Hi, our customers frame solar modules, and straight after that the modules have to be stacked on the curing line. Two people lift them by hand today. The silicone between frame and laminate is still soft then, so frames get skewed. I'd like us to build a handler that stacks the modules and can take them off again. It's a mid-priced machine, about 40 a year. It works from one side of the line only, because forklifts fetch the stacks from the other.

Modules are 1,600 to 2,000 mm long and 800 to 1,000 mm wide, up to 30 kg, and lie glass down. The frame is 40 mm deep with an inward flange on top, 35 mm wide and 2 mm thick; the laminate's back is 34 mm below the top. Neither frame nor laminate may hang on the other. A setter can change the width by hand. Belt and stack are up to 1,450 mm apart along the line and up to 250 mm out of line across it. A stack is 25 modules at 50 mm per layer, the lowest 400 mm above the floor. We need one module every 40 seconds.

Keep it within 3.3 m along the line, 3 m high and 1.4 tonnes. Floors can be 15 mm out. There's 400 V three-phase with 6.26 kW reserved for us, and air at 6 to 8 bar. There's glass dust about. If power or air fails, neither the module nor whatever carries it may come down. The cell is fenced, and the customer's gate switch has to stop the machine too.

# The design

**What has to move, and how far**

The last module of a stack passes over 24 layers, 1,200 mm. With about 100 mm of clearance the lift needs 1,300 mm. The other moves are 1,450 mm along the line and 250 mm across it. All are straight, and the module never turns, so three linear axes do the job.

The load is 30 kg plus a gripper that I estimate at 50 kg. Slide and arm add about 125 kg, and carriage, mast and drives about 270 kg. The lift therefore carries 205 kg and the traverse 475 kg.

**Reaching in from one side**

A portal over the line is stiffer, but two of its posts would stand in the forklift's way. A six-axis robot must hold 80 kg at nearly 2 m, which means a large robot and a large swept area. I choose a frame beside the line, a mast that travels along it and an arm that rises on the mast. At the inner end of the working reach the module's middle is 1,565 mm from the frame's centreline. A 2,000 mm module then ends 565 mm from it, clear of the floor plates, which end at 375 mm.

**Frame and traverse**

The posts stand at 2,500 mm centres, with two beams between them. All are 200 x 100 x 8 steel tube, 200 mm deep in the direction of the overhang. The overhang gives about 2.5 kN m, and the rails are 710 mm apart, so each pair of blocks sees 2,500 / 0.71 = 3.5 kN. A beam bows about 0.2 mm under that, taken as simply supported.

A ball screw for this axis fails. With 20 mm lead it needs 2,700 rpm for 900 mm/s, while a 50 mm screw with 2 m free between nut and bearing is limited to about 1,650 rpm, 20 % below the speed at which it whips. A rack has no such limit. The 2 kW motor gives 9.55 N m; through a 10:1 reducer at 95 % that is 90 N m. On a pinion of 45 mm pitch radius it makes 2,000 N, against 950 N to accelerate 475 kg at 2 m/s².

The limit switches trip 100 mm before the buffers. A delay of 20 ms costs 18 mm, and braking with 3.1 kN takes another 62 mm.

**A mast with the screw inside it**

Two 120 x 50 x 5 tubes stand 250 mm apart between centres, and the lift screw runs between them. The arm's moment about the mast is about 1.9 kN m. Over the tubes' joint modulus of 85,000 mm³ that is 22 MPa. The lift blocks are 168 mm apart, so the moment loads each with 1.9 / 0.168 / 2 = 5.7 kN, across the rail. The rails therefore lie in milled grooves and don't rely on screw friction.

A rack here would need a second reducer. A screw with 20 mm lead holds 2.0 kN with 2,010 x 0.020 / 2π / 0.9 = 7.1 N m, so a 14.3 N m motor drives it through a 1:1 belt. At 600 mm/s it turns at 1,800 rpm. With the same reserve against whipping, and the nut taken as a fixed end, a 32 mm screw is limited to about 1,300 rpm. The 50 mm one manages about 2,100 rpm at its longest free length within the working stroke, about 1,770 mm. That is a thin margin, so the controller keeps full speed out of the last 90 mm at both ends. Its ramps of 2 m/s² need that length anyway: 0.6² / (2 x 2) = 0.09 m.

The motor's 22 N m brake holds 22 x 2π / 0.020 = 6.9 kN at the screw. But it sits on the motor's side of the single belt, so with a broken belt it would let the arm down. The fence doesn't settle that, because the setter works at the gripper by hand. The lift screw therefore has a spring-applied brake of its own, which sets at every stop. Its 16 N m hold 16 x 2π / 0.020 = 5.0 kN, against 2.0 kN. It is bolted under the mast's sole, which is notched so that the screw's longer end can go in from the front.

**The arm and the short third axis**

The arm is a 200 x 100 x 5 tube laid flat. Its root sees about 1.7 kN m, or 17 MPa, and the tip sinks about 1 mm. The wide side lies flat because the traverse shakes the arm sideways: braking swings it about 0.2 mm, where a 100 x 100 x 5 tube would swing about 1 mm.

The gripper slides 300 mm under the arm's head on four size 25 blocks. A 400 W motor on a 16 x 5 screw gives 1,400 N, against 160 N to accelerate 80 kg at 2 m/s². The axis is level, so it has no brake.

**Holding a module that isn't one piece yet**

Fingers alone would hang the laminate on soft silicone, and cups alone would hang the frame on it. So both are used. Ten 85 mm cups land on the laminate's back. Four steel fingers move outward under the flange, with 25 mm of overlap, and withdraw 25 mm clear of it. Their soles stay 24 mm above the module's underside, so they don't touch the layer below.

Ten cups at 0.6 bar pull 10 x 5,670 mm² x 0.06 = 3.4 kN, against 294 N. The toes carry the frame by shape. Check valves keep the vacuum and lock the cylinders when air fails.

Each clamp slides 100 mm on the cross bar and locks with one screw, which covers widths from 800 to 1,000 mm. Below 935 mm the setter also moves the four corner cups inward.

**How it is made at 40 a year**

No mould or die pays. Frame, mast and arm are welded from sawn tube and laser-cut S235 plate, stress-relieved, and only then milled, so that seats and shoulders line up. This asks for raised seats with stock on them. Bearing housings and the ball nuts' brackets are milled from block. The gripper is sawn 40 x 80 aluminium profile with 6061 plate, because its weight hangs at the arm's end. The pinion is hobbed 42CrMo4, the rack C45. Trays and cabinet panels are cut and folded from sheet, and the pinion's guard is printed in nylon.

Rails, screws, bearings, motors, reducer, belt, the lift screw's brake, chains, pneumatics and electrics are bought. The profile-rail blocks are sealed against glass dust.

**Lines, power and stopping**

Three closed cable chains follow the axes. The tightest, on the lift, has a 75 mm radius; its thickest line is the 10 mm hose, so 7.5 diameters. Each servo has one hybrid cable. Valves and ejectors sit on the gripper, so only one air hose crosses the chains.

The emergency stop and the customer's gate work on a two-channel safety relay. It lets the drives brake, then removes torque and sets the motors' brakes. The lift screw's own brake is fed through the sensor box on the mast, from the valve supply that the relay cuts first, so it closes at once.

**Putting it up and looking after it**

The floor plates are anchored first, and the frame is levelled on eight hollow jacks. Rails, rack and stops follow. The mast is built on the bench, hoisted until its ledge rests on the upper blocks, and then the traverse drive is lowered into mesh. The arm finds its place on two dowels, one in a hole and one in a slot. The gripper, two of the three chains, the cabinet and the wiring come last. Before anyone slackens the lift belt, the arm is run down onto its buffers.

**Check against the brief**

- Payload 30 kg: met by the forces above. The masses are early estimates, and the drawn gripper comes to about 60 kg; with gripper and carriage a quarter heavier the lift needs 2.1 of 4.0 kN and the traverse 1.1 of 2.0 kN. The traverse then stops in 18 + 73 = 91 of 100 mm, with 3.1 of its drive's 5.8 kN.
- One side only: met. All that stands on the floor is behind the stack.
- Module sizes: met, with hand setting. The sensor that looks past the module's end hangs 1,030 mm from the gripper's middle, which is 230 mm beyond the end of a 1,600 mm module. Its bar therefore has five pairs of holes, 50 mm apart, and the setter can move it in to 830 mm.
- Distance along the line: met, 1,600 mm between the switches. Across it: met, 300 mm.
- Stack: met. Between the switches the module's underside travels from 330 to 1,910 mm; stacking and taking off need 400 to 1,700 mm. The belt must lie within that travel too, so the buyer has to tell us its height.
- 40 s: about 17 s by calculation (four lifts of 2.5 s, two traverses of 2.1 s, 3 s to grip and release); to be tested.
- Length 3.3 m: met, 2.95 m with the carriage at its far end. Height 3 m: met, 2,675 mm over the belt cover.
- Mass 1.4 t: met by estimate, 1.2 to 1.3 t. That is as little as 7 % inside, so the first machine has to be weighed.
- Floor 15 mm out: met. The jacks lower the frame 17 mm and raise it 42 mm.
- 6.26 kW: the motors give 5.4 kW and the 24 V supply 0.24 kW, which leaves 0.62 kW for losses. The moves need less: 205 x 11.8 x 0.6 / 0.9 = 1,610 W to lift and 950 x 0.9 / 0.95 = 900 W to traverse. Met by calculation; to be measured.
- Power or air failure: met for the arm, which either of the lift's two brakes holds, and for the frame, which the locked fingers hold. Not shown for the laminate, which only soft silicone holds once the vacuum has leaked away. How long the cups keep the laminate's weight off the silicone without air is to be tested; if too short, a vacuum reservoir must be added.
- Glass dust: guide blocks and bearings are sealed, but rack and screws lie open. Covers for them aren't in the model yet and have to be designed; to be tested.
- Gate switch: met, with its own socket and relay.
- Soft silicone left undisturbed: to be tested. Toes and cups must lift together, so how far the cups shorten under vacuum has to be worked out first.
- Cost: not costed; the price per machine is still to be worked out.

The main weak spot is the single lift belt. At a stop the screw's own brake holds the arm, so a broken belt can't drop it on the setter. While the lift runs, that brake is open. A belt that breaks then lets the arm run down onto the stack or its buffers, behind the closed gate. This risk remains until a sensor on the screw sets the brake when the belt breaks; none is drawn. The second weak spot is the lift screw's margin against whipping. It needs a sum with the nut's real stiffness before release; if it falls short, the lift must run slower.

design.py (build123d, millimetres) builds the pieces and their assembly, and ends with product, the parts list, where each made piece names the folder of its shop programs. Its other words: bodies: what moves as one, the first standing still; joins: how the copies of a body hold; joints: a tree, each at 0 in the pose drawn; stops: copies that meet at the end of a range; couples: gears, screws, belts and cables; cables: drawn only; order: each copy with the way it comes from, and how far; show: about six seconds of the product at work; stands: false if it is held, hung or bolted down; mounted: what a wall, door or bench holds; prop: only held or worked on; carries: the load of its use; yearly: how many are made in a year; spec: the ratings, loads, sizes and flows of such a product; drives: what moves each axis; tools: tool points with their payload; unit: two parts of one bought reducer or screw. Part 1 of 6:

FILE: design.py
"""Cantilever handler that stacks framed solar modules on a curing line."""

import math
from collections import namedtuple

from build123d import *


Size = namedtuple("Size", "x y z")
Tube = namedtuple("Tube", "w h wall r")
Sheet = namedtuple("Sheet", "line t r length")  # corners of the mid line in x and z, thickness, inside radius, length along y
Guide = namedtuple("Guide", "rail_w rail_h pitch screw sink_d sink w h length body under holes tap tap_depth")
Servo = namedtuple("Servo", "flange flange_t body corner length cap cap_h spigot circle screw shaft shaft_l")
Bearing = namedtuple("Bearing", "bore race outside width ball")
Stop = namedtuple("Stop", "size screw sink height buffer")  # height of the buffer's axis; its diameter, length and stud

# ---- Standard sizes
PITCH = {3: 0.5, 4: 0.7, 5: 0.8, 6: 1, 8: 1.25, 10: 1.5, 12: 1.75, 16: 2}
CLEARANCE = {3: 3.4, 4: 4.5, 5: 5.5, 6: 6.6, 8: 9, 10: 11, 12: 13.5, 16: 17.5}
HEAD = {3: 5.5, 4: 7, 5: 8.5, 6: 10, 8: 13, 10: 16, 12: 18, 16: 24}  # ISO 4762
HEX_KEY = {3: 2.5, 4: 3, 5: 4, 6: 5, 8: 6, 10: 8, 12: 10, 16: 14}
PAD_SCREW_HEAD = 8.96  # ISO 10642 M4
G14 = 13.16  # pipe thread G1/4
SINK_D = {5: 9.5, 6: 11, 8: 14, 10: 17.5, 12: 20}
SINK = {5: 5.5, 6: 6.5, 8: 9, 10: 11, 12: 13}
CLINCH_HOLE, CLINCH_NUT = 5.4, (7.9, 2, 0.9)  # self-clinching nut M4: diameter, height, shank
WASHER = {5: (5.3, 10), 6: (6.4, 12), 8: (8.4, 16)}  # ISO 7089
WASHER_T, THIN_WASHER = 1.6, 1
PLAY = 0.05  # each side of a running fit
LEAD_IN = 0.5
G35 = Guide(34, 29, 80, 8, 14, 12, 100, 48, 112, 80, 7.5, (62, 82), 10, 14)  # ISO 12090 size 35, flanged block
G25 = Guide(23, 22, 60, 6, 11, 9, 48, 36, 84, 58, 5.5, (35, 35), 6, 9)
G20 = Guide(20, 17.5, 60, 5, 9.5, 8.5, 44, 30, 77, 50, 4.6, (36, 32), 5, 6)
G15 = Guide(15, 10, 40, 3, 6, 4.5, 32, 16, 42, 27, 4, (20, 25), 3, 4)  # miniature series
SLOT = [(4.1, 0), (4.1, 4.3), (10, 4.3), (10, 7), (4.5, 12.5)]  # T-slot 8 of the 40 series: half width, depth
SLOT_LIP, SLOT_DEPTH = SLOT[1][1], SLOT[-1][1]
SLOT_NUT_W, SLOT_NUT_T = 14, 5

# ---- Frame
POST_X, POST_TOP, CAP_T = 1250, 1895, 5
FRAME_TUBE = Tube(200, 100, 8, 16)
FRAME_FACE = FRAME_TUBE.w / 2
BEAM_L = 2 * POST_X - FRAME_TUBE.h
BEAM_Z = (1135, POST_TOP - FRAME_TUBE.h / 2)
FLOOR_PLATE, FLOOR_INSET, ANCHOR_D = Size(600, 750, 20), 125, 22
ANCHORS = [(x, y) for x in (-255, 255) for y in (-330, -125, 125, 330)] + [(0, -330), (0, 330)]
JACK_PAD, JACK_COLLAR = Size(80, 80, 25), Size(68, 68, 20)
FOOT, FOOT_Z, FOOT_R = Size(350, 500, 20), 100, 20
POST_Z = FOOT_Z + FOOT.z
FOOT_GUSSET, GUSSET_LAND = Size(120, 200, 15), 15
JACK_GRID = (266, 410)
JACK_D, JACK_PITCH, JACK_L, JACK_AF, JACK_HEAD = 36, 2, 160, 60, 20
JACK_RELIEF = (33, 5)  # diameter, width
JACK_NUT = (55, 18)
CABLE_HOLE, GROMMET_BORE, VENT_D = 50, 42, 11
TRUNKING, TRUNKING_T, LID_SKIRT, LID_BARB = 50, 1.5, 10, (0.5, 2)  # the cables are laid in behind the left post and the upper beam
RISER_X, RISER_Z, RISER_L, RISER_HOLES = -1225, 1110, 1260, (4, 380)
TRUNK_X, TRUNK_Z, TRUNK_L, TRUNK_EXIT_X = -85, 1793, 2150, 1060
CONDUIT_D, CONDUIT_R, CONDUIT_LEVEL, SADDLE, SADDLE_Z, SADDLE_HOLE = 49.6, 100, 300, Size(50, 20, 2), 450, (40, 0)  # M50 conduit from the cabinet
SEAT_W, SEAT_T, TRAVERSE_RAIL_L = 60, 12, 2460
SEAT_STOCK = 3  # over a seat's shoulder, so 8 over the seat itself, for the bow of tube and welds
SHOULDER, LEDGE_W = 5, 10  # datum edges for rails, blocks, rack and housings
LIFT_END = Stop(Size(60, 80, 25), 8, 20, 60, (36, 25, 8))
TRAVERSE_END = Stop(Size(60, 75, 40), 12, 19, 55, (40, 40, 8))  # the buffer lies on the carriage plate's mid plane; each takes 150 J at 18 kN
STOP_HOLES, STOP_PAD = (-18, 18), Size(40, 70, 15)
MODULE, PINION_TEETH, RACK_TEETH, PRESSURE, BACKLASH = 3, 30, 252, 20, 0.2
TOOTH_PITCH, PINION_R = math.pi * MODULE, MODULE * PINION_TEETH / 2
RACK, RACK_Y, RACK_HOLE_Y, RACK_HOLES = Size(2375, 30, 30), 3, 4, (20, 120)
RACK_SEAT, RACK_SEAT_Y = Size(2380, 25, 20), 9.5  # set back 3 from the pinion's tips
RACK_Z = POST_TOP + RACK_SEAT.z
RACK_LINE = MODULE - RACK.y / 2  # pitch line, from the middle of the bar
TRACK_W, TRACK_H, TRACK_Y, TRACK_HOLES = 30, 20, 65, (6, 430)
TRAVERSE_TRACK_L, LIFT_TRACK_L = 2380, 2200
SWITCH, SWITCH_BACK, SWITCH_HOLES, SWITCH_LEAD = Size(50, 30, 14), 40, [(0, -9), (0, 9)], 33
SWITCH_GRIP = 6
BRAKING = 100  # a limit switch trips that far before its buffer: 20 ms of delay and the way to stop from full speed take 80
CHAIN_W, CHAIN_H, CHAIN_ROOM = 100, 45, (84, 33)
CHAIN_TAB, CHAIN_HOLES = Size(30, 100, 4), [(15, -43), (15, 43)]
CHAIN_SEAM, CABLE_CLAMP = (2, 1), Size(16, 74, 28)  # a seam's width and depth
WIDE_LANES, NARROW_LANES = (12, (6, 11, 11, 9, 10, 8)), (16, (6, 10, 8, 9))  # pitch, and the lines side by side in the chains
TRAY_Y, TRAY_FLOOR = 164, 1890
TRAY = Sheet([(-61, 30), (-61, -1), (61, -1), (61, 30)], 2, 4, 2370)
TRAY_WINDOW, EDGE_GUARD = (86, 60, 10), (2, 3)  # width, length, corner; the guard's wall and lap
TRAY_BRACKET = Sheet([(2.5, -120), (2.5, -2.5), (115, -2.5)], 5, 6, 50)
TRAY_BRACKET_X, TRAY_BRACKET_HOLES = (-960, -320, 320, 960), [(-12, -50), (12, -50)]

# ---- Carriage and mast; x is measured from the middle of the mast
MAST_X, TRAVERSE = -700, 1800
TRAVERSE_RANGE = (-TRAVERSE / 2 - MAST_X, TRAVERSE / 2 - MAST_X)
CARRIAGE_BACK = -(FRAME_FACE + SEAT_T + G35.h)
LOWER_PLATE, UPPER_PLATE, CARRIAGE_BLOCK_X = Size(620, 120, 20), Size(620, 200, 20), 240
STOP_X = (TRAVERSE + LOWER_PLATE.x + TRAVERSE_END.size.z) / 2 + TRAVERSE_END.buffer[1]
CARRIAGE_TOP = BEAM_Z[1] - LOWER_PLATE.y / 2 + UPPER_PLATE.y
MAST_TUBE, MAST_TUBE_X, MAST_Z = Tube(120, 50, 5, 10), 125, (315, 2550)
MAST_BACK = CARRIAGE_BACK - LOWER_PLATE.z
MAST_Y, MAST_FRONT, MAST_SIDE = MAST_BACK - MAST_TUBE.w / 2, MAST_BACK - MAST_TUBE.w, MAST_TUBE_X + MAST_TUBE.h / 2
SOLE_T, SOLE_VENT = 15, 15  # a vent and drain under each tube
TOP_PLATE, TOP_PLATE_Y, TOP_GUSSET = Size(310, 340, 20), -142, Size(150, 150, 10)
LIFT_MID, LIFT_SEAT_L, LIFT_RAIL_L, LIFT_STOP = 1430, 2220, 2140, 1087.5
LIFT_GROOVE = G35.rail_w + 0.15
SERVO_176 = Servo(176, 18, 150, 30, 140, 90, 35, 114.3, 200, 12, 35, 79)
SERVO_130 = Servo(130, 12, 126, 42, 225, 80, 35, 110, 145, 8, 22, 58)
SERVO_60 = Servo(60, 8, 58, 17, 95, 44, 20, 50, 70, 5, 14, 30)
SOCKET_FROM_END, SOCKET_H, PLUG_OUTLET = 35, 8, (35, 0, 28)  # M23 hybrid connector
SERVO_FLUTE = 0.04  # the grooves beside a servo's corners, as a share of its body
PINION_X, PINION_Y = -186, RACK_Y + RACK_LINE - PINION_R
PINION_BORE, PINION_HUB, PINION_L, PINION_KEY = 32, 60, 45, Size(8, 10, 36)  # DIN 6885 key
KEYWAY_TO = PINION_BORE / 2 + 3.3
KEY_SEAT = {8: 5, 6: 3.5}  # depth in the shaft, by the key's height
END_WASHER, END_THREAD, KEY_START, KEYWAY_R = (42, 5), {8: 19, 12: 28}, 3, 0.5  # DIN 332 centre threads
GUARD_D, GUARD_T, GUARD_GAP, GUARD_EAR, GUARD_HOLES = 112, 4, 5, (22, 6), [(-66, 0), (66, 0)]
DRIVE_PLATE, DRIVE_RIB, DRIVE_RIB_X = Size(220, 220, 20), Size(110, 70, 20), 98
DRIVE_RIB_HOLES, DRIVE_EDGE_HOLES, MESH_SLOT = (30, 90), (-60, 0), 4
DRIVE_Z = CARRIAGE_TOP + DRIVE_PLATE.z
REDUCER_D, REDUCER_L, REDUCER_SPIGOT, REDUCER_CIRCLE = 142, 165, 110, 165
FLAG_X, FLAG_GAP, FLAG_SLOT, FLAG_HOLES = 100, 2, 6, [(-12, -31), (12, -31)]
FLAG_DROP = POST_TOP + TRACK_H + SWITCH.z + FLAG_GAP - CARRIAGE_TOP
TRAVERSE_FLAG = Sheet([(2.5, -46), (2.5, 0), (192, 0), (192, FLAG_DROP + 2.5), (238, FLAG_DROP + 2.5)], 5, 6, 1.5 * BRAKING)
SCREW_Y, SCREW_D, SCREW_LEAD = -255, 50, 20
TIE, TIE_Y = Size(200, 60, 20), -200
HOUSING, HOUSING_BOSS, HOUSING_EAR, HOUSING_GRID = Size(170, 100, 40), 90, 25, (140, 20)
HOUSING_Z, HOUSING_THROAT, HOUSING_FILLET = (445, 2500), 62, 11
B3207, B6207, B7001 = Bearing(35, 48, 72, 27, 11), Bearing(35, 48, 72, 17, 11), Bearing(12, 17, 28, 8, 4.8)
B6001 = B7001  # the same outside sizes
TOP_BEARING_Z = HOUSING_Z[1] + HOUSING.z / 2 - B3207.width
FOOT_BEARING_Z = HOUSING_Z[0] - HOUSING.z / 2 + 5
LOCK_THREAD, LOCK_NUT = 14, (52, 11)  # M35 x 1.5 for a GUK 35 nut
BRAKE_Z, BRAKE_D, BRAKE_L, BRAKE_SHAFT = MAST_Z[0] - SOLE_T, 130, 58, 20  # the lift screw's own brake hangs under the mast's sole
BRAKE_HUB, BRAKE_DISC, BRAKE_CIRCLE, SOLE_NOTCH = (40, 73), (96, 20, 30), (112, (90, 210, 330)), 30  # hub: diameter, end; disc: diameter, from, to
BEARING_CAP, CAP_GRID = Size(88, 88, 6), (70, 70)
BELT_SPAN, BELT_W, BELT_T, PULLEY_TEETH, PULLEY_D = 200, 30, 2.5, 36, 90.3  # HTD 688-8M-30
LIFT_MOTOR_Z, SERVO_COLLAR = MAST_Z[1] + TOP_PLATE.z, 3
PULLEY_Z, PULLEY_SEAT, PULLEY_BELT, PULLEY_KEY = LIFT_MOTOR_Z + SERVO_COLLAR, 56, 15, Size(6, 6, 45)
LIFT_MOTOR_Y, TENSION_SLOT, SCREW_HOLE = SCREW_Y + BELT_SPAN, 8, 50
MOTOR_SLIDE, MOTOR_SLIDE_GRID, MOTOR_WINDOW = Size(210, 144, 12), (176, 90), (134, 140)
TENSION_LUG, TENSION_X, TENSION_Z, TENSION_GAP = Size(30, 20, 10), 75, 8, 8
HOIST_HOLES = [(-70, -80), (70, -80)]  # for two M16 eye bolts
COVER_W, COVER_H = 264, 105
BELT_COVER = Sheet([(-155, 1.5), (1.5 - COVER_W / 2, 1.5), (1.5 - COVER_W / 2, COVER_H - 1.5), (COVER_W / 2 - 1.5, COVER_H - 1.5), (COVER_W / 2 - 1.5, 1.5), (155, 1.5)], 3, 3, 336)
COVER_GRID = (292, 260)
DECK_X, DECK_Z = 270, 2215
CABLE_DECK = Sheet([(3, -100), (3, -3), (425, -3)], 6, 6, 420)
DUCT = Sheet([(-185, 0.75), (-160, 0.75), (-160, 50), (160, 50), (160, 0.75), (185, 0.75)], 1.5, 1.5, 330)
DUCT_X, DUCT_Y, DUCT_GRID = 315, 58, (350, 280)
CHANNEL = Sheet([(-59, 53), (-59, -1), (59, -1), (59, 53)], 2, 2, 1860)
CHANNEL_X, CHANNEL_Y, CHANNEL_Z = 525, -275, 1235  # it passes the right stops with 25 for a finger (ISO 13854)
HANGER, HANGER_X, HANGER_Z, HANGER_HOLES = Size(138, 90, 5), 424, 2160, [(x, z) for x in (-50, 20) for z in (-25, 20)]
STAY, STAY_X, STAY_Z, STAY_HOLES = Size(440, 60, 5), 325, 350, [(-200, -15), (-200, 15)]
PACKER, SPACER_D, SPACER_L = Size(80, 45, 5), 16, G20.h
CHANNEL_BACK = MAST_BACK - SPACER_L - HANGER.z
IO_BOX, IO_BOX_X, IO_BOX_Z, IO_BOX_HOLES = Size(125, 260, 30), 558, 2120, [(-50, -50), (-50, 25)]

# ---- Slide and arm
ARM_Z, LIFT_RANGE = 710, (-170, 1610)
CHEEK, LIFT_BLOCK_Z = Size(180, 320, 20), 84
CHEEK_X = MAST_SIDE + SEAT_T + G35.h
SLIDE_PLATE, SLIDE_BACK = Size(2 * CHEEK_X, CHEEK.y, 25), -340
SLIDE_FACE = SLIDE_BACK - SLIDE_PLATE.z
CHEEK_HOLES, CHEEK_LAND = (6, 56), (G35.w / 2, MAST_Y - SLIDE_BACK)
NUT_BRACKET, NUT_BRACKET_GRID = Size(120, 132, 70), (84, 40)
LIFT_NUT_D, LIFT_NUT_L, LIFT_NUT_FLANGE, LIFT_NUT_CIRCLE = 75, 120, Size(110, 85, 18), 93  # DIN 69051 nut 50 x 20
LIFT_NUT_FLOAT = 0.5  # the lift nut centres itself on its screw and is tightened last, with the slide low
LIFT_FLAG, LIFT_FLAG_AT, LIFT_FLAG_HOLES = Size(100, 2 * BRAKING, 4), (135, 55), [(18, 0), (38, 0)]
ARM_TUBE, ARM_L = Tube(200, 100, 5, 12), 1575
ARM_FLANGE = Size(350, 250, 15)
ARM_ROOT = SLIDE_FACE - ARM_FLANGE.z
ARM_BOLTS = [(x, z) for x in (-145, -60, 60, 145) for z in (-100, 100)]
ARM_DOWELS, DOWEL_D, DOWEL_L = [(-145, -50), (145, -50)], 10, 30
DOWEL_TIGHT, DOWEL_SLIP = 9.97, 10.02
DOWEL_SLOT = 1  # the second dowel's room along the line of the two
ARM_GUSSET, HEAD_GUSSET = Size(70, 160, 10), Size(70, 85, 10)
ARM_INLET_Y, ARM_OUTLET_Y = -600, -1600  # cable holes
HEAD_PLATE, HEAD_Y, HEAD_GUSSET_Y, HEAD_BLOCK_GRID = Size(350, 330, 15), -1770, 125, (264, 130)
HEAD_Z = ARM_Z - ARM_TUBE.h / 2 - HEAD_PLATE.z
TOW_PLATE = [(180, 65), (285, 65), (305, 105), (405, 105), (405, 195), (180, 195)]  # x, and height over the arm's axis
TOW_T, TOW_HOLES, TOW_SLOT = 5, [(192, 105), (192, 125)], (370, 150)
TOW_LEAF, TOW_LEAF_Z = Size(145, 105, 6), 880
CABLE_STAY, CABLE_STAY_T = [(55, 15), (-70, 15), (-240, -65), (-240, -175), (-205, -175), (-60, -15), (55, -15)], 5  # y and z from the upper clamp
LOWER_CLAMP = (-225, -120)
TOW_STRIP, TOW_STRIP_AT, TOW_STRIP_HOLES = Size(360, 70, 6), (135, -1736), [(-160, 0), (-70, 0)]

# ---- Gripper; x and y are measured from its middle
GRIP_Y, REACH_WORK, OVERTRAVEL = -1665, (-100, 200), 10  # the limit switches trip at the ends of the working stroke
REACH_RANGE = (REACH_WORK[0] - OVERTRAVEL, REACH_WORK[1] + OVERTRAVEL)
DECK, DECK_WINDOW, DECK_WINDOW_Y = Size(350, 670, 15), (70, 375), -82.5
DECK_TOP = HEAD_Z - G25.h
DECK_SHOULDER = (5, 3)  # width and height of the right rail's datum edge
BAR_W, BAR_H, BAR_CORE, CORE_THREAD, OUTRIGGER_SINK = 40, 80, 6.8, 24, 15
BAR_ROOM = [(17, 7), (12, 7), (6, 12)]  # a quarter of the middle hollow
BAR_TOP = DECK_TOP - DECK.z
BAR_Z, BAR_SLOTS = BAR_TOP - BAR_H / 2, (-BAR_H / 4, BAR_H / 4)
LONG_BAR_L, LONG_BAR_X, CROSS_BAR_L = 1100, 155, 1000
BAR_FLANK = LONG_BAR_X + BAR_W / 2
CROSS_Y = (LONG_BAR_L + BAR_W) / 2
CROSS_FACE = CROSS_Y + BAR_W / 2
DECK_HOLES = (4, 200)
OUTRIGGER_L, OUTRIGGER_X, OUTRIGGER_Y, DROP_L = 530, 408, 520, 130  # the drop bar ends above the module's frame
DROP_Y = OUTRIGGER_Y + OUTRIGGER_L - BAR_W / 2
REACH_DROP, REACH_D, REACH_LEAD, REACH_ENDS = 35, 16, 5, (-275, 110)
REACH_Z = BAR_TOP - REACH_DROP
SCREW_BLOCK, MOTOR_PLATE, HANG_HOLES, MOTOR_PLATE_Y = Size(90, 60, 25), Size(90, 70, 12), (-37, 37), 186
BLOCK_THROAT, BUMPERS, BUMPER = 23, [(-35, 0), (35, 0)], (20, 20, 6)
SUPPORT_CAP, SUPPORT_CAP_GRID, CAP_NIP = Size(42, 42, 4), (29, 29), 0.2  # the cap bears on the outer rings, not on the support
REACH_LOCK_NUT, REACH_THREAD, REACH_TAIL_D, FLOAT_ROOM = (21, 7.6), 9, 10, 1  # M12 x 1 for a GUK 12 nut
PIN_D, PIN_L, PIN_X, PIN_IN, PIN_TIGHT, PIN_SLIP = 6, 16, (-15, 15), 6, 5.97, 6.02  # dowels of the supports and the motor plate
REACH_SWITCH, REACH_SWITCH_GAP, REACH_SWITCH_HOLES, LEAD_HOLE, LEAD_HOLE_D = Size(30, 18, 10), 3, [(12, 0), (24, 0)], (82, -190), 18
COUPLING_D, COUPLING_L, COUPLING_Y = 32, 40, 145
REACH_NUT_D, REACH_NUT_L, REACH_NUT_FLANGE, REACH_NUT_CIRCLE = 28, 32, Size(48, 40, 10), 38  # DIN 69051 nut 16 x 5
NUT_FLOAT = 0.25  # the reach nut centres itself on its screw before it is tightened
DRIVER, DRIVER_Y, DRIVER_FOOT, DRIVER_HOLES = Size(60, 115, 25), -145, (15, 70), [(x, z) for x in (-20, 20) for z in (40, 60)]
DRIVER_HEAD, DRIVER_FILLET = (90, 45), 11  # the wide end that meets the buffers
CUP_BRACKET_Z, CUP_OUT, STEM_D = 487, 36, 14
CUP_BRACKET = Sheet([(1.5, 103), (1.5, 1.5), (58, 1.5)], 3, 3, 40)
CUP_X, CUP_Y, CUP_D, CUP_H, STEM_UP, STEM_DOWN = (-390, 0, 390), 402, 85, 23, 58, 58  # for a narrower module the corner cups slide inward in the cross bar's slots
CLAMP_RAIL_L, CLAMP_X, CLAMP_BLOCK_X, WIDTH_RANGE = 940, 350, 60, 100
CLAMP_PLATE, CLAMP_PLATE_Z, CLAMP_EDGE_HOLES = Size(200, 96, 10), 543, (-75, 0, 75)
CLAMP_BACK = CROSS_FACE + G20.h
SHELF, SHELF_X, FINGER_Y = Size(240, 70, 10), -15, CLAMP_BACK + 40  # x from the middle of the clamp plate
SHELF_Z = CLAMP_PLATE_Z - CLAMP_PLATE.y / 2 - SHELF.z
MOUNT, MOUNT_X, MOUNT_HOLES, ROD_DROP = Size(44, 50, 10), -105, (-15, 15), 31
NOSE_D, ROD_D, ROD_PITCH, CYLINDER_BORE, CYLINDER_L, STROKE = 22, 10, 1.25, 25, 120, 50  # ISO 6432
NOSE_NUT = (27, 8)
ROD_NUT = (16, 5)  # ISO 4035; locks the coupler on the rod
CYLINDER_PORTS, PORT_H, PISTON, ROD_OUT, COUPLER_L = (-12, -108), 22, (-42, -27), 100, 55
REED_SWITCHES = (sum(PISTON) / 2, sum(PISTON) / 2 - STROKE)  # over the piston at each end of its stroke
FINGER_RAIL_L, FINGER_RAIL_X, FINGER_X = 120, 45, 70
FINGER, FINGER_LEG, FINGER_DROP, TOE = Size(70, 36, 26.5), 20, 45, (35, 8)  # toe
PAD, PAD_X, PAD_HOLES, PAD_SINK = Size(30, 36, 6), 55, [(0, -9), (0, 9)], 10
HEAD_TRAY = Sheet([(1.5, 40), (1.5, -1.5), (142, -1.5)], 3, 3, 300)
HEAD_TRAY_Y, HEAD_TRAY_Z, HEAD_TRAY_HOLES, HEAD_CHAIN_X = -135, 512, (-100, 100), 263
VALVES, VALVES_AT = Size(40, 220, 50), (70, -10)
EJECTOR, EJECTOR_X = Size(30, 120, 40), 110
SENSOR, SENSOR_HOLES, SENSOR_Y = Size(76, 24, 20), [(-26, 0), (26, 0)], -165
EDGE_SENSOR_Z = BAR_TOP - DROP_L + SENSOR.x / 2  # looks down past the module's end
PANEL, PANEL_Z, PANEL_FLANGE = Size(1000, 1960, 40), 400, (35, 2)

# ---- Cable chains: corners of the mid line from the fixed to the moving end, and the bend radius
TRAVERSE_CHAIN = ([(900, TRAY_FLOOR + CHAIN_H / 2), (-1070, TRAY_FLOOR + CHAIN_H / 2), (-1070, 2085), (-810, DECK_Z + CHAIN_H / 2), (-614, DECK_Z + CHAIN_H / 2)], 102)
LIFT_CHAIN = ([(CHANNEL_X - CHAIN_H / 2, 2015), (CHANNEL_X - CHAIN_H / 2, 395), (360, 395), (320, 680), (320, 900)], 75)
HEAD_CHAIN_TOP = ARM_Z + ARM_TUBE.h / 2 + TOW_STRIP.z + CHAIN_H / 2
HEAD_CHAIN = ([(-1742, HEAD_CHAIN_TOP), (-1870, HEAD_CHAIN_TOP), (-1980, 680), (-1980, HEAD_TRAY_Z + CHAIN_H / 2), (-1690, HEAD_TRAY_Z + CHAIN_H / 2)], 92)

# ---- Cabinet; x from its middle, y from the side that faces the frame
CABINET, CABINET_AT, SKIN = Size(800, 520, 1320), (-1028, 435), 2
INSIDE = CABINET.x - 2 * SKIN
PLINTH = Tube(50, 100, 4, 0)  # a channel that is open inward
DESK_SLOPE, DESK_REACH, DESK_UNDER = 14, 620, 1115
DESK_FALL = math.tan(math.radians(DESK_SLOPE))
DESK_MID = CABINET.z - SKIN / 2 / math.cos(math.radians(DESK_SLOPE))
DESK = Sheet([(0.5, DESK_MID - 0.5 * DESK_FALL), (DESK_REACH - 1, DESK_MID - (DESK_REACH - 1) * DESK_FALL), (DESK_REACH - 1, DESK_UNDER)], SKIN, 20, INSIDE)
COVER_FRAME = Sheet([(CABINET.y - 1, PLINTH.h), (CABINET.y - 1, DESK_UNDER + 1), (DESK_REACH - SKIN, DESK_UNDER + 1)], SKIN, 2, INSIDE)
SEAL_W, PANEL_SEAL_T = 15, 3  # foam seals as squeezed
PANEL_DEPTH = 2 * SKIN + PANEL_SEAL_T
REAR_TOP = CABINET.z - 3.8  # meets the underside of the desk
OPENING_W, REAR_OPENING, DOOR_OPENING = 700, (240, 1168), (150, 1050)
PANEL_RIB, PANEL_RIB_X, HOOK = Size(30, 880, 3), 343, (8, 15)  # the hook's throat and length
STIFFENER, STIFFENER_Z = Size(660, 25, 3), (370, 1040)
DOOR, DOOR_Z, DOOR_GAP, DOOR_R = Size(750, 950, 14), sum(DOOR_OPENING) / 2, 3, 2
DOOR_FACE = CABINET.y + DOOR_GAP + DOOR.z
HINGE_D, HINGE_L, HINGE_TAIL, HINGE_PIN, HINGE_OFF, HINGE_Z = 16, 50, 6, (8, 25), (9, 13), (250, 950)  # its axis stands off the door's edge and the frame
HINGE_X, HINGE_Y = DOOR.x / 2 + HINGE_OFF[0], CABINET.y + HINGE_OFF[1]
HINGE_TO_CORNER = (HINGE_OFF[1], CABINET.x / 2 - HINGE_X)
DOOR_SWING = 90 + math.degrees(math.atan2(*HINGE_TO_CORNER) + math.acos((DOOR_FACE - HINGE_Y) / math.hypot(*HINGE_TO_CORNER)))  # its face meets the cabinet's corner
LATCHES, LATCH_D, LATCH_L, LATCH_SPINDLE, LATCH_LUG = [(325, -280), (325, 280)], 22, 16, 12, 3
PLINTH_ANCHORS, PLINTH_ANCHOR_D, PLINTH_ANCHOR_IN = (-190, 190), 13.5, 28  # for M12 anchor studs, with their nuts on the cabinet's floor
LOCK, LOCK_Z, LOCK_BOSS, LOCK_SPINDLE = Size(28, 125, 8), (298, 1110), (22, 100), 40
LOCK_CLAMP, LOCK_NIP = Size(LOCK.x, 40, 2), 0.5  # the clamp's back stands clear of the lock, so its screw squeezes the panel
LOCK_HOLES = [(0, 0), (0, LOCK_SPINDLE)]  # M5 for clamp and cam
TOWER_AT, TOWER_NOTCH, TOWER_HOLES = (-360, 1290), (72, 56), [(-20, -10), (20, -10)]
TOWER_OUT, TOWER_POLE, TOWER_LAMP = 30, (20, 228), (56, 295)
SCREEN, SCREEN_AT, SCREEN_CUT, SCREEN_GRID = Size(270, 212, 6), (-93, 314), (240, 182), (256, 198)
BUTTONS, BUTTON_HOLE = [(-277, y) for y in (262, 314, 366)], 22.3  # IEC 60947-5-1
SCREEN_DEPTH, BUTTON_DEPTH, ISOLATOR_DEPTH, FAN_DEPTH, CAM_T = 40, 45, 50, 50, 3
FLOOR_T, INLET_X, INLET_Y, INLET = 3, 178, 410, (200, 36)
ENTRY, ENTRY_HOLES, ENTRY_LANES = Size(240, 56, 17), [(-111, 0), (111, 0)], (22, (6, 8, 4, 4, 9, 11, 11, 10))
STUD_FOOT, STUD_L, GLAND_NUT = (6.5, 0.8), 10, (32, 6)
FLOOR_EARTH, PANEL_EARTH = [(-300, 80), (-300, 300)], (300, 320)
BEAM_EARTH_X, BEAM_EARTH_Z, DECK_EARTH, ARM_EARTH_Y = (-1130, 1150), 1860, [(105, 30), (440, -142)], -650
GLAND_D, GLAND_PITCH, GLAND_Y, MAINS_D, LUG = 25, 1.5, 325, 16, Size(10, 22, 1)
CARRIER, CARRIER_Y, CHASSIS, CHASSIS_GRID = Size(INSIDE, 40, 6), 150, Size(680, 860, 5), (640, 800)
CHASSIS_Z = 610
FAN_SIZE, FAN_CUT, FAN_GRID, FAN_AT = 150, 120, (134, 134), [(340, 260), (340, 980)]  # on the far side wall
ISOLATOR_SIZE, ISOLATOR_CUT, ISOLATOR_GRID, ISOLATOR_AT = 84, 52, (68, 68), (440, 780)
AIR_UNIT, AIR_UNIT_AT, HOSE_HOLE, EARTH_AT = Size(55, 180, 60), (440, 520), 18, (60, -330)
DUMP_LEAD_AT, GUARD_SOCKET_AT = (440, 580), (440, 880)
RESISTOR, RESISTOR_AT, RESISTOR_LEAD_AT = Size(95, 400, 90), (220, 620), (220, 760)  # outside, on the far side wall
DEVICES = {  # size, and place on the chassis as the operator sees it
    "Lift drive": (Size(90, 250, 200), (-250, -90)),
    "Traverse drive": (Size(90, 250, 200), (-140, -90)),
    "Reach drive": (Size(45, 170, 170), (-50, -130)),
    "Mains filter": (Size(60, 220, 90), (60, -100)),
    "Terminal block": (Size(140, 60, 50), (200, -250)),
    "Breaker": (Size(72, 90, 75), (-180, 170)),
    "Contactor": (Size(55, 85, 100), (-80, 170)),
    "Power supply": (Size(65, 125, 125), (30, 170)),
    "Safety relay": (Size(45, 100, 115), (130, 170)),
    "Guard relay": (Size(45, 100, 115), (200, 170)),
    "PLC": (Size(150, 90, 85), (210, -60)),
}
DEVICE_TAB = (3, 10)  # thickness, and its hole beyond the case

SCREWS = {  # ISO 4762: thread and length
    "Hold-down screw": (16, 180), "Rail screw": (8, 25), "Rack screw": (8, 35), "Stop screw": (8, 70), "Track screw": (4, 12),
    "Switch screw": (4, 16), "Tray screw": (8, 16), "Chain bolt": (6, 20), "Chain screw": (6, 16), "Drive screw": (8, 35), "Reducer screw": (10, 35),
    "Traverse motor screw": (12, 35), "End screw": (8, 20), "Pinion screw": (12, 25), "Guard screw": (5, 16), "Stay screw": (5, 10),
    "Strip screw": (5, 12), "Flag screw": (5, 10), "Block screw": (10, 20), "Cover screw": (5, 10), "Duct screw": (5, 8), "Channel screw": (6, 45),
    "Box screw": (5, 10), "Housing screw": (10, 45), "Cap screw": (5, 16), "Lift motor screw": (8, 25), "Cheek screw": (10, 25),
    "Bracket screw": (12, 30), "Lift nut screw": (10, 35), "Arm screw": (12, 35), "Head screw": (6, 16), "Tow screw": (6, 12),
    "Reach bracket screw": (6, 25), "Reach nut screw": (5, 20), "Reach rail screw": (6, 25), "Deck screw": (6, 20), "Support screw": (6, 20),
    "Reach motor screw": (5, 20), "Frame screw": (8, 40), "Clamp rail screw": (5, 20), "Outrigger screw": (6, 35), "Drop screw": (8, 40),
    "Lug screw": (6, 12), "Valve screw": (5, 16), "Clamp block screw": (5, 10), "Lock screw": (6, 50), "Shelf screw": (5, 20), "Mount screw": (5, 20),
    "Finger rail screw": (3, 12), "Finger screw": (3, 30), "Cam screw": (5, 10), "Touch panel screw": (4, 6), "Chassis screw": (6, 12),
    "Device screw": (5, 8), "Earth screw": (5, 8), "Cabinet screw": (4, 8),
    "Traverse stop screw": (12, 70), "Trunking screw": (5, 10), "Motor slide screw": (8, 30), "Tension screw": (6, 30), "Support cap screw": (4, 12),
    "Reach switch screw": (3, 16), "Entry screw": (5, 20), "Cable stay screw": (6, 25), "Lock clamp screw": (5, 10),
    "Brake screw": (6, 70),
}

# ---- Ways a piece can face: where its own +z points
UP, DOWN = Rot(0, 0, 0), Rot(180, 0, 0)
FRONT = Rot(90, 0, 0)
RIGHT, BACK, LEFT = (Rot(0, 0, turn) * FRONT for turn in (90, 180, 270))
SIDES = (-1, 1)
ON_FLOOR = (Align.CENTER, Align.CENTER, Align.MIN)
MIDDLE = [(0, 0)]


def at(x=0, y=0, z=0, facing=UP, spin=0):
    return Pos(x, y, z) * facing * Rot(0, 0, spin)


def spaced(count, pitch):
    return [(k - (count - 1) / 2) * pitch for k in range(count)]


def grid(dx, dy, centres=MIDDLE):
    return [(x + i * dx / 2, y + j * dy / 2) for x, y in centres for i in SIDES for j in SIDES]


def circle_of(d, angles=(45, 135, 225, 315)):
    return [(d / 2 * math.cos(math.radians(a)), d / 2 * math.sin(math.radians(a))) for a in angles]


def moved(points, dx, dy):
    return [(x + dx, y + dy) for x, y in points]


def rail_holes(guide, length):
    return [(x, 0) for x in spaced(round(length / guide.pitch), guide.pitch)]


def tab_holes(size):
    return [(0, s * (size.y / 2 + DEVICE_TAB[1])) for s in SIDES]


def lanes(row):
    """Where each line of a row lies, and its diameter."""
    pitch, sizes = row
    return list(zip(spaced(len(sizes), pitch), sizes))


CARRIAGE_HOLES = grid(*G35.holes, [(s * CARRIAGE_BLOCK_X, 0) for s in SIDES])
CHEEK_BLOCK_HOLES = grid(*G35.holes[::-1], [(0, s * LIFT_BLOCK_Z) for s in SIDES])
CHEEK_EDGE_HOLES = [(MAST_Y - SLIDE_BACK + SLIDE_PLATE.z / 2, y) for y in spaced(*CHEEK_HOLES)]
LIFT_NUT_HOLES = circle_of(LIFT_NUT_CIRCLE, [side + a for side in (0, 180) for a in spaced(4, 30)])
REACH_NUT_HOLES = circle_of(REACH_NUT_CIRCLE, [side + a for side in (0, 180) for a in spaced(3, 45)])
DRIVE_SLOTS = [(s * DRIVE_RIB_X, CARRIAGE_BACK + y - PINION_Y) for s in SIDES for y in DRIVE_RIB_HOLES] + [(x, CARRIAGE_BACK - UPPER_PLATE.z / 2 - PINION_Y) for x in DRIVE_EDGE_HOLES]
HEAD_HOLES = grid(*G25.holes, grid(*HEAD_BLOCK_GRID))
DECK_BAR_HOLES = [(s * LONG_BAR_X, y) for s in SIDES for y in spaced(*DECK_HOLES)]
HANG_Y = (REACH_ENDS[0] - SCREW_BLOCK.z / 2, REACH_ENDS[1] + SCREW_BLOCK.z / 2, MOTOR_PLATE_Y + MOTOR_PLATE.z / 2)
DECK_HANG_HOLES, DECK_PINS = ([(x, y) for y in HANG_Y for x in row] for row in (HANG_HOLES, PIN_X))
REACH_SWITCHES = [(DRIVER.x / 2 + REACH_SWITCH_GAP, DRIVER_Y + face + end) for face, end in zip((0, DRIVER.z), REACH_WORK)]
FIXED_END, FLOATING_END = REACH_ENDS[1] + SCREW_BLOCK.z + CAP_NIP, REACH_ENDS[0] - SCREW_BLOCK.z + FLOAT_ROOM  # the reach bearings' outer faces
CLAMP_EARS = [(0, y) for _, y in CHAIN_HOLES]
CLAMP_RAIL_Z, CLAMP_LOCK_Z = (BAR_Z + z for z in BAR_SLOTS)
CLAMP_HOLES = grid(*G20.holes, [(s * CLAMP_BLOCK_X, CLAMP_RAIL_Z - CLAMP_PLATE_Z) for s in SIDES])


# ---- Features, used inside a BuildPart
def holes(face, points, d, depth):
    """Holes from a face, against its normal."""
    with Locations(*[face * Pos(*p) for p in points]):
        Cylinder(d / 2, depth, align=(Align.CENTER, Align.CENTER, Align.MAX), mode=Mode.SUBTRACT)


def counterbored(face, points, m, depth, sink=None):
    holes(face, points, CLEARANCE[m], depth)
    holes(face, points, SINK_D[m], sink or SINK[m])


def tapped_blind(face, points, m, depth, pitch=None):
    """A thread of that depth; the core hole goes three pitches further."""
    pitch = pitch or PITCH[m]
    holes(face, points, m, depth)
    holes(face, points, round(m - pitch + 0.01, 1), depth + 3 * pitch)


def lead_in(face, points, d, size=LEAD_IN):
    with Locations(*[face * Pos(*p, -size) for p in points]):
        Cone(d / 2, d / 2 + size, size, align=ON_FLOOR, mode=Mode.SUBTRACT)


def disc(d, z0, z1, where=UP, mode=Mode.ADD):
    with Locations(where * Pos(0, 0, z0)):
        Cylinder(d / 2, z1 - z0, align=ON_FLOOR, mode=mode)


def block(w, h, z0, z1, x=0, y=0, mode=Mode.ADD):
    with Locations((x, y, z0)):
        Box(w, h, z1 - z0, align=ON_FLOOR, mode=mode)


def hexagon(across, z0, z1, mode=Mode.ADD):
    with BuildSketch(Plane.XY.offset(z0)) as outline:
        RegularPolygon(across / 2, 6, major_radius=False)
    extrude(outline.sketch, z1 - z0, mode=mode)


def key_seat(shaft_d, key, z):
    """A seat on the +x side of a shaft, for a key that starts at z."""
    block(key.x, key.y, z, z + key.z, x=shaft_d / 2 - KEY_SEAT[key.x] + key.x / 2, mode=Mode.SUBTRACT)


def bends(corners, radius):
    """For each inner corner of a line: where its arc starts and ends, and the heading at both."""
    arcs = []
    for before, corner, after in zip(corners, corners[1:], corners[2:]):
        into, out = (corner - before).normalized(), (after - corner).normalized()
        reach = radius * math.tan(math.radians(into.get_angle(out)) / 2)
        arcs.append((corner - into * reach, into, corner + out * reach, out))
    return arcs


def band(line, radius, thickness):
    """A sketch in XZ: a strip of even thickness along a line with rounded corners."""
    corners = [Vector(*p) for p in line]
    arcs = bends(corners, radius)
    with BuildSketch(Plane.XZ) as strip:
        with BuildLine():
            ends = []
            for s in SIDES:
                aside = Vector(0, 0, s * thickness / 2).cross
                first = last = corners[0] + aside(arcs[0][1])
                for start, into, end, out in arcs:
                    Line(last, start + aside(into))
                    last = end + aside(out)
                    TangentArc(start + aside(into), last, tangent=into)
                ends.append((first, corners[-1] + aside(arcs[-1][3])))
                Line(last, ends[-1][1])
            for across in zip(*ends):
                Line(*across)
        make_face()
    return strip.sketch


def folded(sheet):
    extrude(band(sheet.line, sheet.r + sheet.t / 2, sheet.t), sheet.length / 2, both=True)


def tube_section(tube, plane):
    with BuildSketch(plane) as section:
        RectangleRounded(tube.w, tube.h, tube.r)
        RectangleRounded(tube.w - 2 * tube.wall, tube.h - 2 * tube.wall, tube.r - tube.wall, mode=Mode.SUBTRACT)
    return section.sketch


SLOT_OUTLINE = [(-x, -depth) for x, depth in SLOT] + [(x, -depth) for x, depth in SLOT[::-1]]


def bar_section():
    """The 40 x 80 slotted profile, upright, across X."""
    with BuildSketch(Plane.YZ) as section:
        RectangleRounded(BAR_W, BAR_H, 3)
        with Locations(at(0, BAR_H / 2), at(0, -BAR_H / 2, spin=180), *[at(s * BAR_W / 2, z, spin=-90 * s) for s in SIDES for z in BAR_SLOTS]):
            Polygon(*SLOT_OUTLINE, align=None, mode=Mode.SUBTRACT)
        half = BAR_ROOM + [(-y, z) for y, z in BAR_ROOM[::-1]]
        Polygon(*half, *[(-y, -z) for y, z in half], align=None, mode=Mode.SUBTRACT)
        with Locations(*[(0, z) for z in BAR_SLOTS]):
            Circle(BAR_CORE / 2, mode=Mode.SUBTRACT)
    return section.sketch


def chain_end(chain, end):
    """The seat of a chain's end bracket (end 0 or -1): x points out of the chain, z away from the seat."""
    line = [Vector(x, 0, z) for x, z in chain[0]]
    out = (line[end] - line[-2 if end else 1]).normalized()
    normal = out.cross(Vector(0, 1, 0))
    return Location(Plane(line[end] - normal * CHAIN_H / 2, x_dir=out, z_dir=normal))


# ---- Frame
def make_floor_plate():
    with BuildPart() as plate:
        with BuildSketch():
            Rectangle(FLOOR_PLATE.x, FLOOR_PLATE.y)
        extrude(amount=FLOOR_PLATE.z)
        holes(at(z=FLOOR_PLATE.z), ANCHORS, ANCHOR_D, FLOOR_PLATE.z)
    return plate.part


def make_jack_pad():
    with BuildPart() as pad:
        with BuildSketch():
            RectangleRounded(JACK_PAD.x, JACK_PAD.y, 4)
        extrude(amount=JACK_PAD.z)
        holes(at(z=JACK_PAD.z), MIDDLE, 16, JACK_PAD.z)  # M16
    return pad.part


def make_jack_collar():
    """Keeps the jack's foot on its pad."""
    with BuildPart() as collar:
        with BuildSketch():
            RectangleRounded(JACK_COLLAR.x, JACK_COLLAR.y, 4)
            Circle(JACK_D / 2 + 1, mode=Mode.SUBTRACT)
        extrude(amount=JACK_COLLAR.z)
    return collar.part


def make_jack_screw():
    """Hollow levelling screw, M36 x 2; the hold-down screw passes through it."""
    bore, r, relief, neck = CLEARANCE[16] / 2, JACK_D / 2, JACK_RELIEF[0] / 2, JACK_L - JACK_HEAD
    with BuildPart() as jack:
        with BuildSketch(Plane.XZ):
            Polygon((bore, 0), (r - JACK_PITCH, 0), (r, JACK_PITCH), (r, neck - JACK_RELIEF[1]), (relief, neck - JACK_RELIEF[1]), (relief, neck),
                    (JACK_AF / 2 + 5, neck), (JACK_AF / 2 + 5, JACK_L - 3), (JACK_AF / 2 - 1, JACK_L), (bore, JACK_L), align=None)
        revolve(axis=Axis.Z)
        hexagon(JACK_AF, 0, JACK_L, Mode.INTERSECT)
    return jack.part


def make_foot():
    with BuildPart() as foot:
        with BuildSketch():
            RectangleRounded(FOOT.x, FOOT.y, FOOT_R)
            RectangleRounded(FRAME_TUBE.h - 25, FRAME_TUBE.w / 2, FOOT_R, mode=Mode.SUBTRACT)  # vent and drain
        extrude(amount=FOOT.z)
        holes(at(z=FOOT.z), grid(*JACK_GRID), JACK_D, FOOT.z)  # M36 x 2
    return foot.part


def gusset(size, land=GUSSET_LAND):
    with BuildPart() as rib:
        with BuildSketch():
            Polygon((0, 0), (size.x, 0), (size.x, land), (land, size.y), (0, size.y), align=None)
        extrude(amount=size.z / 2, both=True)
    return rib.part


def make_foot_gusset():
    return gusset(FOOT_GUSSET)


def post(side):
    """The post on that side of the frame, standing on z = 0."""
    with BuildPart() as column:
        extrude(tube_section(FRAME_TUBE, Plane.XY.rotated((0, 0, 90))), POST_TOP - POST_Z)
        holes(at(-side * FRAME_TUBE.h / 2, 0, -POST_Z, RIGHT if side < 0 else LEFT), [(0, z) for z in BEAM_Z], VENT_D, FRAME_TUBE.wall)
    return column.part


def make_left_post():
    fixings = [(0, RISER_Z + z) for z in spaced(*RISER_HOLES)] + moved([SADDLE_HOLE], 0, SADDLE_Z)
    with BuildPart() as column:
        add(post(-1))
        holes(at(RISER_X + POST_X, FRAME_FACE, -POST_Z, BACK), fixings, 5, FRAME_TUBE.wall)  # M5
    return column.part


def make_right_post():
    return post(1)


def tube_cap(tube):
    with BuildPart() as cap:
        with BuildSketch():
            RectangleRounded(tube.w, tube.h, tube.r)
        extrude(amount=CAP_T)
    return cap.part


def make_post_cap():
    return tube_cap(FRAME_TUBE)


def make_lower_beam():
    with BuildPart() as beam:
        extrude(tube_section(FRAME_TUBE, Plane.YZ), BEAM_L / 2, both=True)
    return beam.part


TRAVERSE_SWITCH_X = [FLAG_X + s * ((TRAVERSE + TRAVERSE_FLAG.length) / 2 - BRAKING) for s in SIDES]


def make_upper_beam():
    with BuildPart() as beam:
        extrude(tube_section(FRAME_TUBE, Plane.YZ), BEAM_L / 2, both=True)
        top, back = at(z=FRAME_TUBE.h / 2), at(0, FRAME_FACE, -BEAM_Z[1], BACK)
        holes(top, [(x, TRACK_Y) for x in spaced(*TRACK_HOLES)], 4, FRAME_TUBE.wall)  # M4
        holes(back, [p for x in TRAY_BRACKET_X for p in moved(TRAY_BRACKET_HOLES, x, TRAY_FLOOR - TRAY.t)], 8, FRAME_TUBE.wall)  # M8
        holes(back, [(-x, BEAM_EARTH_Z) for x in BEAM_EARTH_X], 5, FRAME_TUBE.wall)  # M5
    return beam.part


def seat(size, points, shoulders, length):
    """A strip that is welded on, then machined and tapped M8. Each shoulder stands between two y, over that length."""
    with BuildPart() as strip:
        with BuildSketch():
            Rectangle(size.x, size.y)
        extrude(amount=size.z)
        for low, high in shoulders:
            block(length, high - low, size.z, size.z + SHOULDER, y=(low + high) / 2)
        holes(at(z=size.z), points, 8, size.z)
    return strip.part


def make_traverse_seat():
    """The rail rests on the shoulder."""
    return seat(Size(TRAVERSE_RAIL_L, SEAT_W, SEAT_T), rail_holes(G35, TRAVERSE_RAIL_L), [(-SEAT_W / 2, -G35.rail_w / 2)], TRAVERSE_RAIL_L)


RACK_BACK = RACK_Y + RACK.y / 2 - RACK_SEAT_Y


def make_rack_seat():
    """The rack's back lies against the shoulder."""
    return seat(RACK_SEAT, [(x, RACK_Y + RACK_HOLE_Y - RACK_SEAT_Y) for x in spaced(*RACK_HOLES)], [(RACK_BACK, RACK_SEAT.y / 2)], RACK_SEAT.x)


def make_rack():
    """Teeth toward -y; it ends in half a gap."""
    flank = math.tan(math.radians(PRESSURE))
    mouth, root = TOOTH_PITCH / 4 + MODULE * flank, TOOTH_PITCH / 4 - 1.25 * MODULE * flank
    with BuildPart() as rack:
        with BuildSketch():
            Rectangle(RACK.x, RACK.y)
            with Locations(*[(x, RACK_LINE) for x in spaced(RACK_TEETH + 1, TOOTH_PITCH)]):
                Polygon((-mouth, -MODULE), (mouth, -MODULE), (root, 1.25 * MODULE), (-root, 1.25 * MODULE), align=None, mode=Mode.SUBTRACT)
        extrude(amount=RACK.z)
        counterbored(at(z=RACK.z), [(x, RACK_HOLE_Y) for x in spaced(*RACK_HOLES)], 8, RACK.z)
    return rack.part


def stop_block(end):
    """Stands on y = 0 and takes its buffer on either face."""
    size = end.size
    with BuildPart() as stop:
        with BuildSketch() as outline:
            Rectangle(size.x, size.y, align=(Align.CENTER, Align.MIN))
            chamfer(outline.vertices().group_by(Axis.Y)[-1], 3)
        extrude(amount=size.z / 2, both=True)
        holes(at(z=size.z / 2), [(0, end.height)], end.buffer[2], size.z)  # M8
        counterbored(at(y=size.y, facing=BACK), [(x, 0) for x in STOP_HOLES], end.screw, size.y, end.sink)
    return stop.part


def make_stop_block():
    return stop_block(LIFT_END)


def make_traverse_stop():
    return stop_block(TRAVERSE_END)


def make_stop_pad():
    with BuildPart() as pad:
        add(flat(STOP_PAD))
        holes(at(z=STOP_PAD.z), [(0, y) for y in STOP_HOLES], TRAVERSE_END.screw, STOP_PAD.z)  # M12
    return pad.part


def track_section():
    with BuildSketch(Plane.YZ) as section:
        RectangleRounded(TRACK_W, TRACK_H, 1, align=(Align.CENTER, Align.MIN))
        with Locations((0, TRACK_H)):
            Polygon(*SLOT_OUTLINE, align=None, mode=Mode.SUBTRACT)
    return section.sketch


def switch_track(length):
    with BuildPart() as track:
        extrude(track_section(), length / 2, both=True)
        holes(at(z=TRACK_H), [(x, 0) for x in spaced(*TRACK_HOLES)], CLEARANCE[5], TRACK_H)  # wide round M4, for the long row
    return track.part


def make_traverse_track():
    return switch_track(TRAVERSE_TRACK_L)


def make_chain_tray():
    with BuildPart() as tray:
        folded(TRAY)
        with BuildSketch():
            with Locations((0, TRUNK_EXIT_X)):
                RectangleRounded(*TRAY_WINDOW)
        extrude(amount=-TRAY.t, mode=Mode.SUBTRACT)
        holes(at(y=TRAVERSE_CHAIN[0][0][0], spin=90), CHAIN_HOLES, CLEARANCE[6], TRAY.t)
    return tray.part


def make_tray_bracket():
    with BuildPart() as bracket:
        folded(TRAY_BRACKET)
        holes(at(TRAY_BRACKET.t, facing=RIGHT), TRAY_BRACKET_HOLES, CLEARANCE[8], TRAY_BRACKET.t)
        holes(at(TRAY_BRACKET.t, 0, TRUNK_Z - TRAY_FLOOR + TRAY.t, RIGHT), MIDDLE, 5, TRAY_BRACKET.t)  # M5
    return bracket.part


# ---- Carriage and mast
def make_lower_carriage_plate():
    with BuildPart() as plate:
        with BuildSketch():
            RectangleRounded(LOWER_PLATE.x, LOWER_PLATE.y, 5)
        extrude(amount=LOWER_PLATE.z)
        counterbored(at(z=LOWER_PLATE.z), CARRIAGE_HOLES, G35.tap, LOWER_PLATE.z)
    return plate.part


def make_upper_carriage_plate():
    """Its origin lies on the rail's line; the ledge on its back hangs the mast on the upper blocks."""
    with BuildPart() as plate:
        with BuildSketch():
            with Locations((0, (UPPER_PLATE.y - LOWER_PLATE.y) / 2)):
                outline = Rectangle(UPPER_PLATE.x, UPPER_PLATE.y)
            fillet(outline.vertices().group_by(Axis.Y)[0], 5)
        extrude(amount=UPPER_PLATE.z)
        block(UPPER_PLATE.x, LEDGE_W, -SHOULDER, 0, y=(G35.w + LEDGE_W) / 2)
        counterbored(at(z=UPPER_PLATE.z), CARRIAGE_HOLES, G35.tap, UPPER_PLATE.z)
        edge = at(0, CARRIAGE_TOP - BEAM_Z[1], UPPER_PLATE.z / 2, BACK, 180)
        tapped_blind(edge, [(PINION_X + x, 0) for x in DRIVE_EDGE_HOLES], 8, 16)
        tapped_blind(at(FLAG_X, CARRIAGE_TOP - BEAM_Z[1], 0, DOWN, 180), FLAG_HOLES, 5, 10)
    return plate.part

def make_drive_rib():
    with BuildPart() as rib:
        with BuildSketch():
            Polygon((0, 0), (0, -DRIVE_RIB.y), (GUSSET_LAND, -DRIVE_RIB.y), (DRIVE_RIB.x, -2 * GUSSET_LAND), (DRIVE_RIB.x, 0), align=None)
        extrude(amount=DRIVE_RIB.z / 2, both=True)
        tapped_blind(at(facing=BACK, spin=180), [(x, 0) for x in DRIVE_RIB_HOLES], 8, 16)
    return rib.part


def make_drive_plate():
    """Carries the reducer on its origin; the slots set the mesh."""
    with BuildPart() as plate:
        with BuildSketch():
            with Locations((0, MAST_BACK + 1 + DRIVE_PLATE.y / 2 - PINION_Y)):
                RectangleRounded(DRIVE_PLATE.x, DRIVE_PLATE.y, 5)
            with Locations(*DRIVE_SLOTS):
                SlotCenterToCenter(MESH_SLOT / 2, CLEARANCE[8], rotation=90, mode=Mode.SUBTRACT)
        extrude(amount=DRIVE_PLATE.z)
        top = at(z=DRIVE_PLATE.z)
        holes(top, MIDDLE, REDUCER_SPIGOT, DRIVE_PLATE.z)  # circle-milled seat of the reducer's spigot
        lead_in(top, MIDDLE, REDUCER_SPIGOT)
        holes(top, circle_of(REDUCER_CIRCLE), CLEARANCE[10], DRIVE_PLATE.z)
        holes(top, GUARD_HOLES, 5, DRIVE_PLATE.z)  # M5
    return plate.part


def make_pinion():
    base, root, tip = PINION_R * math.cos(math.radians(PRESSURE)), PINION_R - 1.25 * MODULE, PINION_R + MODULE

    def involute(r):
        angle = math.acos(min(base / r, 1))
        return math.tan(angle) - angle

    def flank(r, side):
        half = (TOOTH_PITCH / 2 - BACKLASH) / (2 * PINION_R) + involute(PINION_R) - involute(r)
        return r * math.cos(half), side * r * math.sin(half)

    with BuildSketch() as tooth:
        with BuildLine():
            for s in SIDES:
                Line(flank(root - 1, s), flank(base, s))
                Spline(*[flank(base + (tip - base) * (k / 6) ** 1.5, s) for k in range(7)])
            ThreePointArc(flank(tip, -1), (tip, 0), flank(tip, 1))
            Line(flank(root - 1, -1), flank(root - 1, 1))
        make_face()
    with BuildPart() as pinion:
        with BuildSketch():
            Circle(root)
            with PolarLocations(0, PINION_TEETH):
                add(tooth.sketch)
        extrude(amount=RACK.z)
        disc(PINION_HUB, RACK.z, PINION_L)
        fillet(pinion.edges().filter_by(GeomType.CIRCLE).group_by(SortBy.RADIUS)[0].sort_by(Axis.Z)[0], 1.2)
        holes(at(z=PINION_L), MIDDLE, PINION_BORE, PINION_L)
        lead_in(at(z=PINION_L), MIDDLE, PINION_BORE)
        with BuildSketch():
            RectangleRounded(KEYWAY_TO, PINION_KEY.y, KEYWAY_R, align=(Align.MIN, Align.CENTER))
        extrude(amount=PINION_L, mode=Mode.SUBTRACT)
    return pinion.part


def make_pinion_guard():
    """Hangs from z = 0 round the pinion, and is notched for the rack."""
    with BuildPart() as guard:
        with BuildSketch():
            SlotCenterToCenter(2 * GUARD_HOLES[1][0], GUARD_EAR[0])
        extrude(amount=-GUARD_EAR[1])
        disc(GUARD_D, POST_TOP + GUARD_GAP - CARRIAGE_TOP, 0)
        holes(UP, MIDDLE, GUARD_D - 2 * GUARD_T, CARRIAGE_TOP - POST_TOP)
        with Locations((0, RACK_Y - RACK.y / 2 - GUARD_GAP - PINION_Y, RACK_Z + RACK.z + GUARD_GAP - CARRIAGE_TOP)):
            Box(GUARD_D, GUARD_D, GUARD_D, align=(Align.CENTER, Align.MIN, Align.MAX), mode=Mode.SUBTRACT)
        holes(UP, GUARD_HOLES, CLEARANCE[5], GUARD_EAR[1])
    return guard.part


def end_washer(m):
    with BuildPart() as washer:
        with BuildSketch():
            Circle(END_WASHER[0] / 2)
            Circle(CLEARANCE[m] / 2, mode=Mode.SUBTRACT)
        extrude(amount=END_WASHER[1])
    return washer.part


def make_end_washer():
    return end_washer(8)


def make_pinion_washer():
    return end_washer(12)
